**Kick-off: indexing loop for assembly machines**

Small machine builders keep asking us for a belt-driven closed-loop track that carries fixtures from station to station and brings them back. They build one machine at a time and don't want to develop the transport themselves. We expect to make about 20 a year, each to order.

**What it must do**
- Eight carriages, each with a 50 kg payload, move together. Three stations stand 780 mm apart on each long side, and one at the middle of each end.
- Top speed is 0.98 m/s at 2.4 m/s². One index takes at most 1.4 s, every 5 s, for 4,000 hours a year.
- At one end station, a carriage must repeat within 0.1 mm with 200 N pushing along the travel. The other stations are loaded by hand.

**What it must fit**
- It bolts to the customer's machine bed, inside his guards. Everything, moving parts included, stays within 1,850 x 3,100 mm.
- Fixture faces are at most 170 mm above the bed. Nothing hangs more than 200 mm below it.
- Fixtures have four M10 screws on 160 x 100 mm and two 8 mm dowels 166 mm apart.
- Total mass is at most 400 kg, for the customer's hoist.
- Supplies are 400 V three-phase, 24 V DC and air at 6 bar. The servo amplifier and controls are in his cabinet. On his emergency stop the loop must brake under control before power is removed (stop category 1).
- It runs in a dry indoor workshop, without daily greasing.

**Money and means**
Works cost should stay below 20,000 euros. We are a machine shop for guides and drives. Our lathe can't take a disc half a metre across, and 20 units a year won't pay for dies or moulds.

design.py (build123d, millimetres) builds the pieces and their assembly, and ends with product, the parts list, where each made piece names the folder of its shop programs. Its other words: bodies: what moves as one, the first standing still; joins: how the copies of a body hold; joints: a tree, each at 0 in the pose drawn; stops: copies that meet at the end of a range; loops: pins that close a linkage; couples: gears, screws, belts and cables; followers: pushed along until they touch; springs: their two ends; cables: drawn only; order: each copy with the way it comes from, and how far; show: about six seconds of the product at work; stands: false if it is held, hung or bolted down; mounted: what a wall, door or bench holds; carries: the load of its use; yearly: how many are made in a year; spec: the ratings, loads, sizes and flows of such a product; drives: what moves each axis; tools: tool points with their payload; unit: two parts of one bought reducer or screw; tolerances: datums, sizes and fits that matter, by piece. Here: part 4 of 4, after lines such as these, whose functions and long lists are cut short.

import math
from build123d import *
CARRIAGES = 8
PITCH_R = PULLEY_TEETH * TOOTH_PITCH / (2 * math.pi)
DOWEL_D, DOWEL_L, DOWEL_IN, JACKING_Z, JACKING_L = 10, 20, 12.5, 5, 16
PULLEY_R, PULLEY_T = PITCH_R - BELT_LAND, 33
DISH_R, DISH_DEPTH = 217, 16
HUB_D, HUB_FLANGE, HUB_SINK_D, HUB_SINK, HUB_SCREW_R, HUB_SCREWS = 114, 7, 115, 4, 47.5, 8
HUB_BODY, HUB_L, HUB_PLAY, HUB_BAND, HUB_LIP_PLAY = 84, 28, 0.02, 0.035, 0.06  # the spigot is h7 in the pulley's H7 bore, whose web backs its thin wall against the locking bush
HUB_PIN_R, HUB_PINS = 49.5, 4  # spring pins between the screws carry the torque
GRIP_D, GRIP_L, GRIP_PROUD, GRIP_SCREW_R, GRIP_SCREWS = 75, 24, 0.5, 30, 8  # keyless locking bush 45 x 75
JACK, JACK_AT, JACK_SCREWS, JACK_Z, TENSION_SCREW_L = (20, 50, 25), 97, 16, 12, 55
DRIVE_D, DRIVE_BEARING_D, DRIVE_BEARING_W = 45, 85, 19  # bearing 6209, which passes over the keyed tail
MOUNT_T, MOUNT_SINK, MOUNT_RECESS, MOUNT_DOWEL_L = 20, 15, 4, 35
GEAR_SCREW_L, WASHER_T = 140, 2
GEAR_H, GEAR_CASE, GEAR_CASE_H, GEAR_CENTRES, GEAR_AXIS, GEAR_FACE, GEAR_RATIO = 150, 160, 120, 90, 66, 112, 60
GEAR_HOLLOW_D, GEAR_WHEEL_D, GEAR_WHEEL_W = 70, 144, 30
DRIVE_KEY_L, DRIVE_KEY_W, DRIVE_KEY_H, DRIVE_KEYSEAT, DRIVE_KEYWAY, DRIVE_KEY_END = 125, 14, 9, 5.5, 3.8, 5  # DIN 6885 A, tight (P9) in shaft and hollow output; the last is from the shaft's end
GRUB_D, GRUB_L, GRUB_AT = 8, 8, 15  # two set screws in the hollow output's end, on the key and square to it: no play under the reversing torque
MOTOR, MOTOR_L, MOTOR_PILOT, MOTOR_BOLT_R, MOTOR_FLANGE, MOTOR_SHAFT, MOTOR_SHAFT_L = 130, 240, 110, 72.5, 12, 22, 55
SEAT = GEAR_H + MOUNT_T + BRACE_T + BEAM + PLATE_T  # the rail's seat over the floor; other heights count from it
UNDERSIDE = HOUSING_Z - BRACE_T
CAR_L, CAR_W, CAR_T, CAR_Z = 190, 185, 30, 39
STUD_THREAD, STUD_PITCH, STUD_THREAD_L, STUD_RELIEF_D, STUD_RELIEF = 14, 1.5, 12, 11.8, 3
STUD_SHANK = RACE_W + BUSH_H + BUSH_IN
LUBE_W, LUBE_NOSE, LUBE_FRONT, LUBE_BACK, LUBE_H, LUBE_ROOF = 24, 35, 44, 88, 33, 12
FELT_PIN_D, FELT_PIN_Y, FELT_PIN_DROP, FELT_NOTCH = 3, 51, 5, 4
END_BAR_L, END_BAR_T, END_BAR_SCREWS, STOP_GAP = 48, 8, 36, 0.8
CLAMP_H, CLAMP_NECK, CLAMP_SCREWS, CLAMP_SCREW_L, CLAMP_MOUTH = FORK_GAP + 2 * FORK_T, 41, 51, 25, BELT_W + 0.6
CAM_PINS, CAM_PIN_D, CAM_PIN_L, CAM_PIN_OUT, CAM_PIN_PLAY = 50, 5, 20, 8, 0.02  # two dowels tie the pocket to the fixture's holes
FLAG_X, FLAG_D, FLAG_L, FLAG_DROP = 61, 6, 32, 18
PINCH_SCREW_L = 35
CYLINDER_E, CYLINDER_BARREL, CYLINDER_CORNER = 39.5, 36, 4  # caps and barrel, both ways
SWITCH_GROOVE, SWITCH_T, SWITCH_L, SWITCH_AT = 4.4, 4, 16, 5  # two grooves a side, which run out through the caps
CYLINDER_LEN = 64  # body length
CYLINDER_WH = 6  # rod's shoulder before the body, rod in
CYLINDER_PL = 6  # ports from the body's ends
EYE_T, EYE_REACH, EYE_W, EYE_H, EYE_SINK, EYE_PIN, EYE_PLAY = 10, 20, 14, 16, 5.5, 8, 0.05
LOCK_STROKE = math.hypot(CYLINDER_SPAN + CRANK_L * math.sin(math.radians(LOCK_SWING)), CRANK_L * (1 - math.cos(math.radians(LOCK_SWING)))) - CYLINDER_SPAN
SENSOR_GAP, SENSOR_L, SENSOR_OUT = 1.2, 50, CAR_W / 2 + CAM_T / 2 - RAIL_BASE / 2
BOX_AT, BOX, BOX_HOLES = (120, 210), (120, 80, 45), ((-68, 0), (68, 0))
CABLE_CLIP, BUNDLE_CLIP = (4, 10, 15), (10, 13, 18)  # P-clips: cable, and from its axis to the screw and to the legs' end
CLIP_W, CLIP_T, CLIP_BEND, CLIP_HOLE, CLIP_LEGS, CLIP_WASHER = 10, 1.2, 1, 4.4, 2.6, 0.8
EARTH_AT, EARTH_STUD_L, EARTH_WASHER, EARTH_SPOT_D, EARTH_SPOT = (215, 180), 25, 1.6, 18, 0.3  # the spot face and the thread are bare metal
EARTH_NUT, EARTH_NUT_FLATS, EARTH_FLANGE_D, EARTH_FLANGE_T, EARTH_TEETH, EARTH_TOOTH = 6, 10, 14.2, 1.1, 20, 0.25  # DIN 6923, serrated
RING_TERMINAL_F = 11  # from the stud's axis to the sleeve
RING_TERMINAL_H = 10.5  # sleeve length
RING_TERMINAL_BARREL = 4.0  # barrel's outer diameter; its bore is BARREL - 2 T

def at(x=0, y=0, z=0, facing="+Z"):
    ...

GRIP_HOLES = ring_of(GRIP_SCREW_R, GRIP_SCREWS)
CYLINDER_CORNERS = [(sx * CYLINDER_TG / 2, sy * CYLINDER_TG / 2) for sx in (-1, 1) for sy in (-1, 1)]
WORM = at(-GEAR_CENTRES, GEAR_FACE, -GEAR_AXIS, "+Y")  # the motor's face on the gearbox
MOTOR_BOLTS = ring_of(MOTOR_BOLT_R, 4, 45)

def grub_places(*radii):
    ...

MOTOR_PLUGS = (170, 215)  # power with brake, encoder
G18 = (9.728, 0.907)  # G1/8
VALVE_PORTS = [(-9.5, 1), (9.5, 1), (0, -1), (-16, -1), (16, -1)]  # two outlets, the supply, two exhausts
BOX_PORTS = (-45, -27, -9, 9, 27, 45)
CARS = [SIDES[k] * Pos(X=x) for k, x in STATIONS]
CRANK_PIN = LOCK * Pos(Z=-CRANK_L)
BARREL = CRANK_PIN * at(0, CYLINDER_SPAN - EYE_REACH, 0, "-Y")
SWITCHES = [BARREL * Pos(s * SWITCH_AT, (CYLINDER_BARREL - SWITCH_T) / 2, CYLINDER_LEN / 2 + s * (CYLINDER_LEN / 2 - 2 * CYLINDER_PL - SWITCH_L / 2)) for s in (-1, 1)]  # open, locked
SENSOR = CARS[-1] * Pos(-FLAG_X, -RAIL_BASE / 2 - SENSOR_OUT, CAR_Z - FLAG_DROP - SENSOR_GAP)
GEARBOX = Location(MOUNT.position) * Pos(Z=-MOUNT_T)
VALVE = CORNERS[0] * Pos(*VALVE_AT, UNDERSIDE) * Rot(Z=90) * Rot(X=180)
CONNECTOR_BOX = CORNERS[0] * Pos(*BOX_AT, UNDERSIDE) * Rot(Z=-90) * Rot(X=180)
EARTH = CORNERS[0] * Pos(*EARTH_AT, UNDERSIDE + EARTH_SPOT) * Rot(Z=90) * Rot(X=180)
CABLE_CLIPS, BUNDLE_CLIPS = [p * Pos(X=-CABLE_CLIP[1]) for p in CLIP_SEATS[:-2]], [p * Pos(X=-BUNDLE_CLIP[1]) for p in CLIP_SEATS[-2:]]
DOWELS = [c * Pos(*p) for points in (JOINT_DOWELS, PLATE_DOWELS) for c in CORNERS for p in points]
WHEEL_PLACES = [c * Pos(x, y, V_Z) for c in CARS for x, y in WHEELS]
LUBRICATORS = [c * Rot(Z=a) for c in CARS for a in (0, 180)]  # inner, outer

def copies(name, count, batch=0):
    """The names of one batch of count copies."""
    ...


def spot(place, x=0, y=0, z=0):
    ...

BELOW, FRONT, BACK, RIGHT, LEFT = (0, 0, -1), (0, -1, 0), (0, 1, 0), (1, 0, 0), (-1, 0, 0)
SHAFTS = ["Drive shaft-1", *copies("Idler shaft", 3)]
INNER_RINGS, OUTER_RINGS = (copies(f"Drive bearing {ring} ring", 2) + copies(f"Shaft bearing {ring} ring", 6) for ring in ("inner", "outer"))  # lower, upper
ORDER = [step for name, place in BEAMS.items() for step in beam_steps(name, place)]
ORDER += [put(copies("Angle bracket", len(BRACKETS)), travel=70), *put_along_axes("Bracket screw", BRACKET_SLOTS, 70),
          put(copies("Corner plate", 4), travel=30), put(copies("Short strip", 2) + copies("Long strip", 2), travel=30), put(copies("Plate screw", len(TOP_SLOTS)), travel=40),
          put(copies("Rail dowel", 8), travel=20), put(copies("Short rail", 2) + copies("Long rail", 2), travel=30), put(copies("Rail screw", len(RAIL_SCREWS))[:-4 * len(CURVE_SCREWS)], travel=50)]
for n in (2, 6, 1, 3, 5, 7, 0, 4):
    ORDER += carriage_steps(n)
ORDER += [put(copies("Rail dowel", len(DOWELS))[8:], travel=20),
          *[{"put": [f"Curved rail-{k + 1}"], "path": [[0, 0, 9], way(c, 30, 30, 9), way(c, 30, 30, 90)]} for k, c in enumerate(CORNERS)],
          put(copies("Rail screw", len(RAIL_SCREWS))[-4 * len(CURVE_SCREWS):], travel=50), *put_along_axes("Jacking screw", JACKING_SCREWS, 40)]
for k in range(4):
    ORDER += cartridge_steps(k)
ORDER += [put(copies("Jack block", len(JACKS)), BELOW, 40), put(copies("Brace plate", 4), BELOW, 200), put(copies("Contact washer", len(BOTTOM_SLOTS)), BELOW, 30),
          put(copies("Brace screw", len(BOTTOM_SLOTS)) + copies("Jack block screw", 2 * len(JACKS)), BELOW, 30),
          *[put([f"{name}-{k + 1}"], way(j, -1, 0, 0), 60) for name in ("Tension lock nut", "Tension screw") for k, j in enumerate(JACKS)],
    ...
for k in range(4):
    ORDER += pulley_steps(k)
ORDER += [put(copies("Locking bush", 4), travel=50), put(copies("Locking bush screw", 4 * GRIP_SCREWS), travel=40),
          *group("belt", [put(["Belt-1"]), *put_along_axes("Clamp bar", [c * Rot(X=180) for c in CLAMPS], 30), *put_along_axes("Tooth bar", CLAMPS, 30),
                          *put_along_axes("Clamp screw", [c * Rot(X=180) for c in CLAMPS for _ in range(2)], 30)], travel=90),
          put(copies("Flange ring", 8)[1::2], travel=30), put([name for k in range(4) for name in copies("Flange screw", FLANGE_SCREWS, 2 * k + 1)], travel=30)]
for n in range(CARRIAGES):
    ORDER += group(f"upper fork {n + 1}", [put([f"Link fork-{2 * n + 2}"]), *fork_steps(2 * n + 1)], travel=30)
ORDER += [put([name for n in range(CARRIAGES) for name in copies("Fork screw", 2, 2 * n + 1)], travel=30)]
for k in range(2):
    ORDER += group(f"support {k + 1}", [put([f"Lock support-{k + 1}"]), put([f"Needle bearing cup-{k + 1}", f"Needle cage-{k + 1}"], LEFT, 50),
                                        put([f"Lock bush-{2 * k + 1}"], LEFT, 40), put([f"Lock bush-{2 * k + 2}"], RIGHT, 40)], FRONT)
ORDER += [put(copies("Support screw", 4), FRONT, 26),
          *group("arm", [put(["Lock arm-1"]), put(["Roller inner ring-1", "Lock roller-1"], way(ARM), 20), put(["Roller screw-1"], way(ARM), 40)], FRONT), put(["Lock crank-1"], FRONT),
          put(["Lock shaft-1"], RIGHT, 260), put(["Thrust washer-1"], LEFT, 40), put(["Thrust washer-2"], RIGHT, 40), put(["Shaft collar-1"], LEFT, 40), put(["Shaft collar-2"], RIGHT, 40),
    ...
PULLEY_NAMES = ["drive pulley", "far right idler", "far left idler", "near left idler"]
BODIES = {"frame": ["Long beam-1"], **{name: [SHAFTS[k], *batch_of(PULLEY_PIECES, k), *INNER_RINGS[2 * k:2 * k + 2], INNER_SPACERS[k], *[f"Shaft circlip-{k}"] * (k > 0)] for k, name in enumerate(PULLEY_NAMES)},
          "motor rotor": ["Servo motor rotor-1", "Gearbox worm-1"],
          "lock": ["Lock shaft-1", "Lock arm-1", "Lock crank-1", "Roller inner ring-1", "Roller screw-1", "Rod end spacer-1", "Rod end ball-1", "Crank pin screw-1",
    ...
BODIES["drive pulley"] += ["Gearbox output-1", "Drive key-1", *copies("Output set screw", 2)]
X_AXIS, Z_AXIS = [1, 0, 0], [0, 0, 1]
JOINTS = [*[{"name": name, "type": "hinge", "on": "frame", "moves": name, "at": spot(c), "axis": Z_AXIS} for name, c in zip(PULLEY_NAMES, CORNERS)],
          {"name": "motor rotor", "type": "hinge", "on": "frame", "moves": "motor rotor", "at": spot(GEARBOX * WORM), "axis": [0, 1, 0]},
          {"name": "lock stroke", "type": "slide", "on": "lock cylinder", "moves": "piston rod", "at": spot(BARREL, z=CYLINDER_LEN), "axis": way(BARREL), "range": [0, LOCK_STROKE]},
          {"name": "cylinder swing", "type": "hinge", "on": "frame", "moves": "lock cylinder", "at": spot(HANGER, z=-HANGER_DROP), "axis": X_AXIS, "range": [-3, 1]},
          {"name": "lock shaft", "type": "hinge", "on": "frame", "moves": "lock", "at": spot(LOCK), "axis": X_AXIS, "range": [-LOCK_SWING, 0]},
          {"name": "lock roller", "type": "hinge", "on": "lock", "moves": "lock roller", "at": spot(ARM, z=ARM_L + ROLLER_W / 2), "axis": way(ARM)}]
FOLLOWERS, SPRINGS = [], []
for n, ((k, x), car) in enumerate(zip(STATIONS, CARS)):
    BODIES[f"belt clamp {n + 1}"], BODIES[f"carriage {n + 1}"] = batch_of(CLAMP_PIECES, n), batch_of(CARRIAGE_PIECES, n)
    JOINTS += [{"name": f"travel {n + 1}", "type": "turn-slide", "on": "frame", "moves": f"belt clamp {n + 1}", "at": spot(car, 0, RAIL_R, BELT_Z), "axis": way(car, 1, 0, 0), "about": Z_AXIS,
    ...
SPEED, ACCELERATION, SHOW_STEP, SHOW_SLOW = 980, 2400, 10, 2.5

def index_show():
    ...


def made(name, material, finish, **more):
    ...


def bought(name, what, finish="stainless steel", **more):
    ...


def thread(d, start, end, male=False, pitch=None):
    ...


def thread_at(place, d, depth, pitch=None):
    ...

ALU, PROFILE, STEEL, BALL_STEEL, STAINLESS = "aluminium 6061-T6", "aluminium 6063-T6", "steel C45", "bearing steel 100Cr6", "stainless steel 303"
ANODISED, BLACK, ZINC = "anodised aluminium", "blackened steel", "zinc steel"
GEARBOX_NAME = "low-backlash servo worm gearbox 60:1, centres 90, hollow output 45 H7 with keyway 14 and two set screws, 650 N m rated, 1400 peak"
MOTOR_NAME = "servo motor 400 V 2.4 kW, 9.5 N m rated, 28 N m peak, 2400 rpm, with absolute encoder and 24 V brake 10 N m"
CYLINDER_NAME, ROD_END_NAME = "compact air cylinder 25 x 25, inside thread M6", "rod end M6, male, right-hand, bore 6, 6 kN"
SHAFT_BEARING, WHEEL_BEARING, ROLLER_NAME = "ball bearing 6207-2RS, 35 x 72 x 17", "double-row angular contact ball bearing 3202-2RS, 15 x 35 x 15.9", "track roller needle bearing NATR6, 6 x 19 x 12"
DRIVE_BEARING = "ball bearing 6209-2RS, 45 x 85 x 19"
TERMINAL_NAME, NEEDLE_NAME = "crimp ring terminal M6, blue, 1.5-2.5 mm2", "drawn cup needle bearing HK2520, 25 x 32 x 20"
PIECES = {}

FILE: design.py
for entry in [
    *[made(name, PROFILE, "aluminium") for name in ("Long beam", "End beam", "Corner beam", "Cross beam")],
    *[made(name, ALU, ANODISED) for name in ("Corner plate", "Brace plate", "Short strip", "Long strip", "Carriage plate", "Cartridge housing", "Gearbox mount", "Jack block", "Link fork")],
    *[made(name, ALU, "aluminium") for name in ("Pulley", "Lock support", "Link plate")], made("Fork end bar", ALU, "aluminium", threads=[thread_at(Pos(Z=END_BAR_T), 4, END_BAR_T)]),
    made("Flange ring", "aluminium 5052-H32", ANODISED), made("Cylinder eye", ALU, "black anodised aluminium"), made("Cylinder hanger", STEEL, BLACK),
    made("Short rail", BALL_STEEL, "dark steel"), made("Long rail", BALL_STEEL, "dark steel"), made("Curved rail", BALL_STEEL, "ground steel"), made("V wheel", BALL_STEEL, "ground steel"),
    made("Drive shaft", "alloy steel 42CrMo4", "steel"), made("Idler shaft", "alloy steel 42CrMo4", "steel"), made("Inner spacer", STEEL, "steel"), made("Outer spacer", STEEL, "steel"),
    *[made(name, STAINLESS, "stainless steel") for name in ("Clamp bar", "Tooth bar", "Rod end spacer")], made("Lock shaft", "hardened shaft steel", "ground steel"),
    made("Hub", "alloy steel 42CrMo4", "nickel"), made("Concentric bush", STEEL, BLACK), made("Eccentric bush", STEEL, BLACK),
    made("Wheel stud", "alloy steel 42CrMo4", BLACK, threads=[thread(STUD_THREAD, (0, 0, STUD_SHANK + STUD_RELIEF), (0, 0, STUD_SHANK + STUD_THREAD_L), True, STUD_PITCH)]),
    made("Lock cam", "alloy steel 42CrMo4", BLACK), made("Shaft collar", STEEL, BLACK), made("Lock crank", STEEL, BLACK), made("Lock arm", STEEL, "nickel"),
    made("Lock bush", "acetal (POM)", "#1c3fa8 plastic"), made("Thrust washer", "acetal (POM)", "white plastic"), made("Lubricator body", "acetal (POM)", "black plastic"),
    made("Felt wiper", "felt", "grey felt"), made("Sensor bracket", "mild steel S235", "zinc steel"), made("Felt spring", "stainless steel 304", "stainless steel"),
    made("Drive housing", ALU, ANODISED), made("Drive inner spacer", STEEL, "steel"), made("Drive outer spacer", STEEL, "steel"),
    *[bought(name, f"ISO4762 M{size}") for name, size in {
        "Bracket screw": "8x16", "Plate screw": "8x20", "Brace screw": "8x20", "Rail screw": "10x30", "Jack block screw": "8x20", "Hub screw": "6x16",
        "Lubricator screw": "4x20", "Cam screw": "5x25", "Link screw": "6x30", "End bar screw": "4x16", "Stop screw": "4x16", "Clamp screw": f"5x{CLAMP_SCREW_L}", "Support screw": "8x25",
        "Crank pin screw": "6x30", "Eye screw": "5x12", "Hanger screw": "8x20", "Motor screw": "8x25", "Sensor bracket screw": "8x16", "Valve screw": "3x25", "Box screw": "5x10"}.items()],
    bought("Locking bush screw", "ISO4762 M8x20", BLACK), bought("Roller screw", "ISO4762 M6x25", BLACK), bought("Jacking screw", f"ISO4026 M5x{JACKING_L}", BLACK),
    bought("Flange screw", "ISO10642 M4x12"), bought("Tension screw", f"ISO4017 M8x{TENSION_SCREW_L}"),
    bought("Fork screw", "ISO10642 M5x20", ZINC),  # class 10.9, tightened to 8 N m: the forks hold on the link plate by friction, on dry faces
    bought("Earth stud", f"ISO4026 M6x{EARTH_STUD_L}"), bought("Earth washer", "ISO7089 M6"), bought("Link washer", "ISO7089 M6"), bought("Pinch washer", "ISO7089 M6"), bought("Pinch screw", f"ISO4762 M6x{PINCH_SCREW_L}"),
    bought("Earth nut", "serrated flange nut DIN 6923 M6", ZINC, material="steel", grams=3.8, threads=[thread(6, (0, 0, 0), (0, 0, EARTH_NUT))]),
    bought("Contact washer", "serrated lock washer DIN 6798 A 8.4", ZINC, material="spring steel", grams=0.7),
    bought("Earth terminal", TERMINAL_NAME, "tin", material="copper, tinned", grams=1.06), bought("Earth terminal sleeve", TERMINAL_NAME, "blue plastic", material="pvc", grams=0.09),
    bought("Stud nut", "ISO4035 M14x1.5", BLACK), bought("Stud washer", "ISO7089 M14"), bought("Housing washer", "ISO7089 M10", ZINC), bought("Gearbox washer", "ISO7089 M10", ZINC),
    bought("Housing bolt", "ISO4762 M10x90", ZINC), bought("Gearbox screw", f"ISO4762 M10x{GEAR_SCREW_L}", ZINC),  # class 10.9
    bought("Mount dowel", f"ISO2338 {DOWEL_D}x{MOUNT_DOWEL_L}", "steel"), bought("Hub pin", "slotted spring pin ISO 8752 5 x 20, heavy duty, 17.54 kN", "oiled spring steel", material="spring steel", grams=1.82),
    *[bought(name, f"nylon P-clip {size[0]} mm, 10 wide, M4, black", "black plastic", material="pa6", grams=grams, flexible=True) for name, size, grams in (("Cable clip", CABLE_CLIP, 0.55), ("Bundle clip", BUNDLE_CLIP, 0.85))],
    bought("Clip screw", "ISO4762 M4x10"), bought("Clip washer", "ISO7089 M4"),
    bought("Stop lock nut", "ISO4035 M4"), bought("Tension lock nut", "ISO4032 M8"), bought("Rod lock nut", "ISO4035 M6"), bought("Sensor nut", "ISO4035 M8x1"),
    bought("Rail dowel", f"ISO2338 {DOWEL_D}x{DOWEL_L}", "steel"), bought("Flag pin", f"ISO2338 {FLAG_D}x{FLAG_L}", BLACK), bought("Eye pin", f"ISO2338 {EYE_PIN}x32", "steel"),
    bought("Edge key", "parallel key DIN6885 A 6 x 6 x 40, steel C45", "steel", material="steel", grams=11), bought("Cam dowel", f"ISO2338 {CAM_PIN_D}x{CAM_PIN_L}", "steel"), bought("Felt pin", f"ISO2338 {FELT_PIN_D}x{LUBE_W}"),
    bought("Slot nut", "T-slot nut for profile, slot 8, M8, steel, serrated for earthing", "zinc steel", material="mild steel", grams=12.6, threads=[thread(8, (0, 0, 1.2), (0, 0, -6.4))]),
    bought("Angle bracket", "die-cast corner bracket 40 x 40 for profile, slot 8", "aluminium", material="aluminium", grams=56),
    bought("Housing circlip", "bore circlip DIN 472 72 x 2.5, groove 75 x 2.65", BLACK, material="spring steel", grams=20, flexible=True),
    bought("Drive housing circlip", "bore circlip DIN 472 85 x 3, groove 88.5 x 3.15", BLACK, material="spring steel", grams=30, flexible=True),
    bought("Shaft circlip", "shaft circlip DIN 471 35 x 1.5, groove 33 x 1.6", BLACK, material="spring steel", grams=4, flexible=True),
    bought("Wheel circlip", "bore circlip DIN 472 35 x 1.5, groove 37 x 1.6", BLACK, material="spring steel", grams=3.3, flexible=True),
    bought("Shaft bearing inner ring", SHAFT_BEARING, "steel", material="bearing steel", grams=90), bought("Shaft bearing outer ring", SHAFT_BEARING, "steel", material="bearing steel", grams=200),
    bought("Drive bearing inner ring", DRIVE_BEARING, "steel", material="bearing steel", grams=135), bought("Drive bearing outer ring", DRIVE_BEARING, "steel", material="bearing steel", grams=285),
    bought("Wheel bearing inner ring", WHEEL_BEARING, "steel", material="bearing steel", grams=21), bought("Wheel bearing outer ring", WHEEL_BEARING, "steel", material="bearing steel", grams=45),
    bought("Roller inner ring", ROLLER_NAME, "steel", material="bearing steel", grams=6), bought("Lock roller", ROLLER_NAME, "steel", material="bearing steel", grams=14),
    bought("Needle bearing cup", NEEDLE_NAME, "steel", material="steel", grams=18.15), bought("Needle cage", NEEDLE_NAME, "steel", material="bearing steel", grams=14.85),
    bought("Drive key", f"parallel key DIN6885 A {DRIVE_KEY_W} x {DRIVE_KEY_H} x {DRIVE_KEY_L}, steel C45", "steel", material="steel", grams=120), bought("Output set screw", f"ISO4026 M{GRUB_D}x{GRUB_L}", BLACK),
    bought("Locking bush", "keyless locking bush 45 x 75, taper clamp, 1600 N m", "steel", material="steel", grams=460, threads=[thread(8, (x, y, 0), (x, y, -GRIP_L)) for x, y in GRIP_HOLES]),
    bought("Belt", "timing belt AT20, 20 mm pitch, 32 wide, endless, 6240 long under 3 kN, 312 teeth, polyurethane with steel cords", "white plastic", material="TPU", grams=1900, flexible=True),
    bought("Gearbox case", GEARBOX_NAME, "black paint", material="aluminium", grams=9500, threads=[thread_at(WORM * Pos(*p), 8, 16) for p in MOTOR_BOLTS]),
    bought("Gearbox output", GEARBOX_NAME, "steel", material="steel", grams=5400, threads=[thread_at(p, GRUB_D, (GEAR_HOLLOW_D - DRIVE_D) / 2 - cut) for p, cut in zip(grub_places(GEAR_HOLLOW_D / 2), (DRIVE_KEYWAY, 0))]),
    bought("Gearbox worm", GEARBOX_NAME, "steel", material="steel", grams=1100),
    bought("Servo motor stator", MOTOR_NAME, "black paint", material="steel", grams=8500), bought("Servo motor rotor", MOTOR_NAME, "steel", material="steel", grams=3800),
    bought("Air cylinder body", CYLINDER_NAME, "aluminium", material="aluminium", grams=183,
           threads=[thread(5, (x, y, 0), (x, y, 10)) for x, y in CYLINDER_CORNERS] + [thread_at(at(0, -CYLINDER_E / 2, z, "-Y"), 5, 4.5) for z in (CYLINDER_PL, CYLINDER_LEN - CYLINDER_PL)]),
    bought("Air cylinder rod", CYLINDER_NAME, material="stainless steel", grams=33, threads=[thread_at(Pos(Z=CYLINDER_LEN + CYLINDER_WH), 6, 12)]),
    bought("Rod end body", ROD_END_NAME, "zinc steel", material="zinc steel", grams=13.6, threads=[thread(6, (0, 0, -36), (0, 0, -14), True)]),
    bought("Rod end ball", ROD_END_NAME, "chrome", material="bearing steel", grams=5.4),
    bought("Cylinder fitting", "push-in pneumatic fitting M5, 4 mm tube, straight, 10 bar", "nickel", material="brass", grams=5, threads=[thread(5, (0, 0, 0), (0, 0, -4), True)]),
    bought("Valve fitting", "push-in pneumatic fitting G1/8, 4 mm tube, straight, 10 bar", "nickel", material="brass", grams=9, threads=[thread(G18[0], (0, 0, 0), (0, 0, -6), True, G18[1])]),
    bought("Silencer", "exhaust throttle with silencer G1/8", "brass", material="brass", grams=8, threads=[thread(G18[0], (0, 0, 0), (0, 0, -6), True, G18[1])]),
    bought("Solenoid valve", "pneumatic solenoid valve 5/2, G1/8, 24 V DC 3 W, plug with diode", "aluminium", material="aluminium", grams=121,
           threads=[thread_at(at(x, 13.5 * s, 9, "+Y" if s > 0 else "-Y"), G18[0], 8, G18[1]) for x, s in VALVE_PORTS]),
    bought("Cylinder switch", "magnetic cylinder sensor for a 4 mm groove, 24 V PNP, with clamp screw", "black plastic", material="PA6", grams=2),
    bought("Home sensor", "inductive proximity sensor M8 x 1, 24 V PNP, 2 mm", "nickel", material="brass", grams=15, threads=[thread(8, (0, 0, 0), (0, 0, -SENSOR_L), True, 1)]),
    bought("Connector box", "terminal box 120 x 80 x 45, IP65, with glands and three M23 connectors, 400 V 20 A", "grey paint", material="aluminium", grams=600),
]:
    PIECES |= entry

JOINS = [*[[f"Wheel bearing outer ring-{m}", f"V wheel-{m}", "press"] for m in range(1, len(WHEEL_PLACES) + 1)],
         *[[ring, SHAFTS[m // 2], "press"] for m, ring in enumerate(INNER_RINGS)],
         *[[f"Locking bush-{k + 1}", other, "clamp"] for k in range(4) for other in (SHAFTS[k], f"Hub-{k + 1}")],
         *[[f"Rail dowel-{m + 1}", f"Corner plate-{m // 2 + 1 if m < 8 else m // 4 - 1}", "press"] for m in range(len(DOWELS))],
         *[[f"Felt pin-{m}", f"Lubricator body-{m}", "press"] for m in range(1, len(LUBRICATORS) + 1)],
         *[[f"Cam dowel-{m + 1}", f"Carriage plate-{m // 2 + 1}", "press"] for m in range(2 * CARRIAGES)],
         *[[f"Needle bearing cup-{k}", f"Lock support-{k}", "press"] for k in (1, 2)],
         *[[f"Flag pin-{n}", f"Lock cam-{n}", "press"] for n in range(1, CARRIAGES + 1)],
         *[[f"Lock bush-{m + 1}", f"Lock support-{m // 2 + 1}", how] for m in range(4) for how in ("press", "snap")],
         *[[f"Hub pin-{m + 1}", f"{other}-{m // HUB_PINS + 1}", "press"] for m in range(4 * HUB_PINS) for other in ("Hub", "Pulley")],
         *[[name, "Gearbox mount-1", "press"] for name in copies("Mount dowel", 2)],
         *[[name, "Lock shaft-1", "clamp"] for name in ("Lock arm-1", "Lock crank-1", "Shaft collar-1", "Shaft collar-2")],
         *[[name, "Air cylinder body-1", "clamp"] for name in copies("Cylinder switch", 2)],
         ["Eye pin-1", "Cylinder hanger-1", "press"]]


def cable(d, finish, *points):
    return {"d": d, "finish": finish, "through": [[body, list(p), list(heading)] for body, p, heading in points]}


def gland(k):
    return "frame", spot(CONNECTOR_BOX, BOX_PORTS[k], BOX[1] / 2 + 14, BOX[2] / 2), FRONT


def under(x, y, drop, heading):
    return "frame", (x, y, SEAT + UNDERSIDE - drop), heading


def in_bundle(k, across, below):
    return "frame", spot(BUNDLE_CLIPS[k], across, 0, BUNDLE_CLIP[0] / 2 + CLIP_T + below), (RIGHT, BACK)[k]


# Supply, from the buyer's cabinet through the three sockets of the connector box; the cabinet has a 10 A breaker for the amplifier and a 2 A fuse for the 24 V:
#   400 V three-phase, 6 A rated and 18 A peak, from the servo amplifier: motor, by the orange cable (4 x 1.5 mm2); its second pair takes 24 V 0.8 A from the amplifier's brake output to the brake
#   8 V 0.15 A from the amplifier's feedback input: absolute encoder and the winding's temperature sensor, by the green cable
#   Earth, with the power: to the motor by the orange cable's fourth core, to the frame's stud by a green and yellow wire of 2.5 mm2; on from there by contact washers and serrated slot nuts
#     to every beam and brace plate, and by screws in bare counterbores and threads to corner plates, strips and rails
#   24 V DC 0.3 A from the PLC: home sensor and both cylinder switches to three inputs, valve coil from one output, by a black cable each
#   Air, 6 bar, by the buyer's tube to the valve's middle port; two blue tubes to the cylinder. With the coil off the rod is in and the lock open
# The emergency stop is the cabinet's, category 1: the amplifier ramps the belt down, and after 0.5 s the safety relay takes the torque off, drops the brake and cuts the valve.
# An index with 8 x 50 kg asks 320 N m rms and 790 peak at the pulley, and the amplifier limits it to 1000. The brake alone, if the mains fail at full speed, gives 1220 at most.
CABLES = [cable(11, "orange plastic", ("frame", spot(GEARBOX * WORM, MOTOR / 2 + 30, 0, MOTOR_PLUGS[0]), RIGHT), under(537, -760, 60, FRONT), gland(1)),
          cable(8, "green plastic", ("frame", spot(GEARBOX * WORM, MOTOR / 2 + 30, 0, MOTOR_PLUGS[1]), RIGHT), under(560, -740, 60, FRONT), gland(0)),
          cable(3.6, "green and yellow plastic", ("frame", spot(CONNECTOR_BOX, BOX_PORTS[0], -BOX[1] / 2 - 14, BOX[2] / 2), FRONT),
                ("frame", spot(EARTH, RING_TERMINAL_F + RING_TERMINAL_H, 0, EARTH_NUT + RING_TERMINAL_BARREL / 2), LEFT)),
          cable(4, "black plastic", ("frame", spot(SENSOR, z=-SENSOR_L), BELOW), under(-745, -755, 6, RIGHT),
                *[("frame", spot(p, z=CABLE_CLIP[0] / 2 + CLIP_T), RIGHT) for p in CABLE_CLIPS], under(470, -759, 5, RIGHT), under(519, -860, 20, FRONT), gland(2)),
          cable(4, "black plastic", ("frame", spot(VALVE, 56, 34, 8), FRONT), under(382, -1200, 6, RIGHT), under(408, -1174, 5, BACK), in_bundle(1, 0, -2.5), under(416, -925, 10, BACK), under(440, -900, 18, RIGHT), gland(5)),
          *[cable(3, "black plastic", ("lock cylinder", spot(switch, y=SWITCH_T / 2), Z_AXIS), under(14, -1303 - 24 * k, -5, RIGHT), under(50 + 8 * k, -1270, 5, BACK), under(100, -1223 - 4 * k, 9, RIGHT),
                  in_bundle(0, 1.7 - 3.4 * k, 2.2), under(370, -1223 - 4 * k, 14, RIGHT), under(411 + 4 * k, -1180, 14, BACK), in_bundle(1, 1.7 - 3.4 * k, 2.2),
                  under(412 + 5 * k, -920, 20, BACK), under(450 + 8 * k, -880 + 12 * k, 26, RIGHT), gland(4 - k)) for k, switch in enumerate(SWITCHES)],
          *[cable(4, "blue plastic", ("lock cylinder", spot(BARREL, -CYLINDER_E / 2 - 16, 0, z), LEFT), under(-62 - 14 * k, -1262 - 30 * k, 24, BACK), under(-30, -1232 + 12 * k, 10, RIGHT), under(60, -1227 + 5 * k, 2, RIGHT),
                  in_bundle(0, 4.4 * k - 2.2, -1.9), under(270 - 16 * k, -1227 + 5 * k, 4.3, RIGHT), ("frame", spot(VALVE, x, 29.5, 9), BACK)) for k, (x, z) in enumerate(((9.5, CYLINDER_PL), (-9.5, CYLINDER_LEN - CYLINDER_PL)))]]

PAYLOAD_KG = 50
product = {
    "name": "Belt-driven closed-loop track transport system",
    "yearly": 20,
    "pieces": PIECES, "bodies": BODIES, "joins": JOINS, "joints": JOINTS, "followers": FOLLOWERS, "springs": SPRINGS, "order": ORDER, "cables": CABLES,
    "loops": [{"between": ["piston rod", "lock"], "at": spot(CRANK_PIN), "axis": X_AXIS}],
    "couples": [*[{"follows": name, "drive": "drive pulley", "between": [f"Pulley-{k}", "Pulley-1"], "belt": "Belt-1"} for k, name in enumerate(PULLEY_NAMES[1:], 2)],
                {"follows": "motor rotor", "drive": "drive pulley", "ratio": GEAR_RATIO, "between": ["Gearbox worm-1", "Gearbox output-1"], "unit": True}],
    "stops": [{"joint": "lock stroke", "at": LOCK_STROKE, "between": ["Lock roller-1", "Lock cam-1"]}],
    "drives": [{"joint": "drive pulley", "by": ["Servo motor stator-1", "Servo motor rotor-1"], "rated": 400, "peak": 1000, "speed": round(math.degrees(SPEED / PITCH_R)), "brake": True},
               {"joint": "lock stroke", "by": ["Air cylinder body-1", "Air cylinder rod-1"], "rated": 247, "peak": 295, "speed": 100}],  # its pull and its push at 6 bar
    "tools": [{"on": f"Carriage plate-{n + 1}", "at": spot(c, z=CAR_Z + CAR_T), "payload_kg": PAYLOAD_KG} for n, c in enumerate(CARS)],
    "carries": [{"on": [name], "newtons": 10 * PAYLOAD_KG} for name in copies("Carriage plate", CARRIAGES)],
    "tolerances": {"Hub": {"features": [{"at": [(HUB_BODY - HUB_PLAY) / 2, 0, -HUB_L / 2], "size": [round(HUB_PLAY - HUB_BAND, 3), HUB_PLAY]}]},
                   "Pulley": {"features": [{"at": [HUB_BODY / 2, 0, (PULLEY_T - DISH_DEPTH - HUB_SINK) / 2], "size": "H7"}]}},
    "stands": False, "mounted": copies("Long beam", 2) + copies("End beam", 2),  # by the slots in their undersides, on the buyer's machine frame and inside his guards
    "show": [{"move": {"lock stroke": LOCK_STROKE}, "seconds": 0.6}, {"move": {}, "seconds": 0.5}, {"move": {"lock stroke": 0}, "seconds": 0.6},
             *index_show(), {"move": {"lock stroke": LOCK_STROKE}, "seconds": 0.6}, {"move": {}, "seconds": 0.5}],
    "spec": {"grams": 325000,
             "volts": 400, "watts": 2400},
}
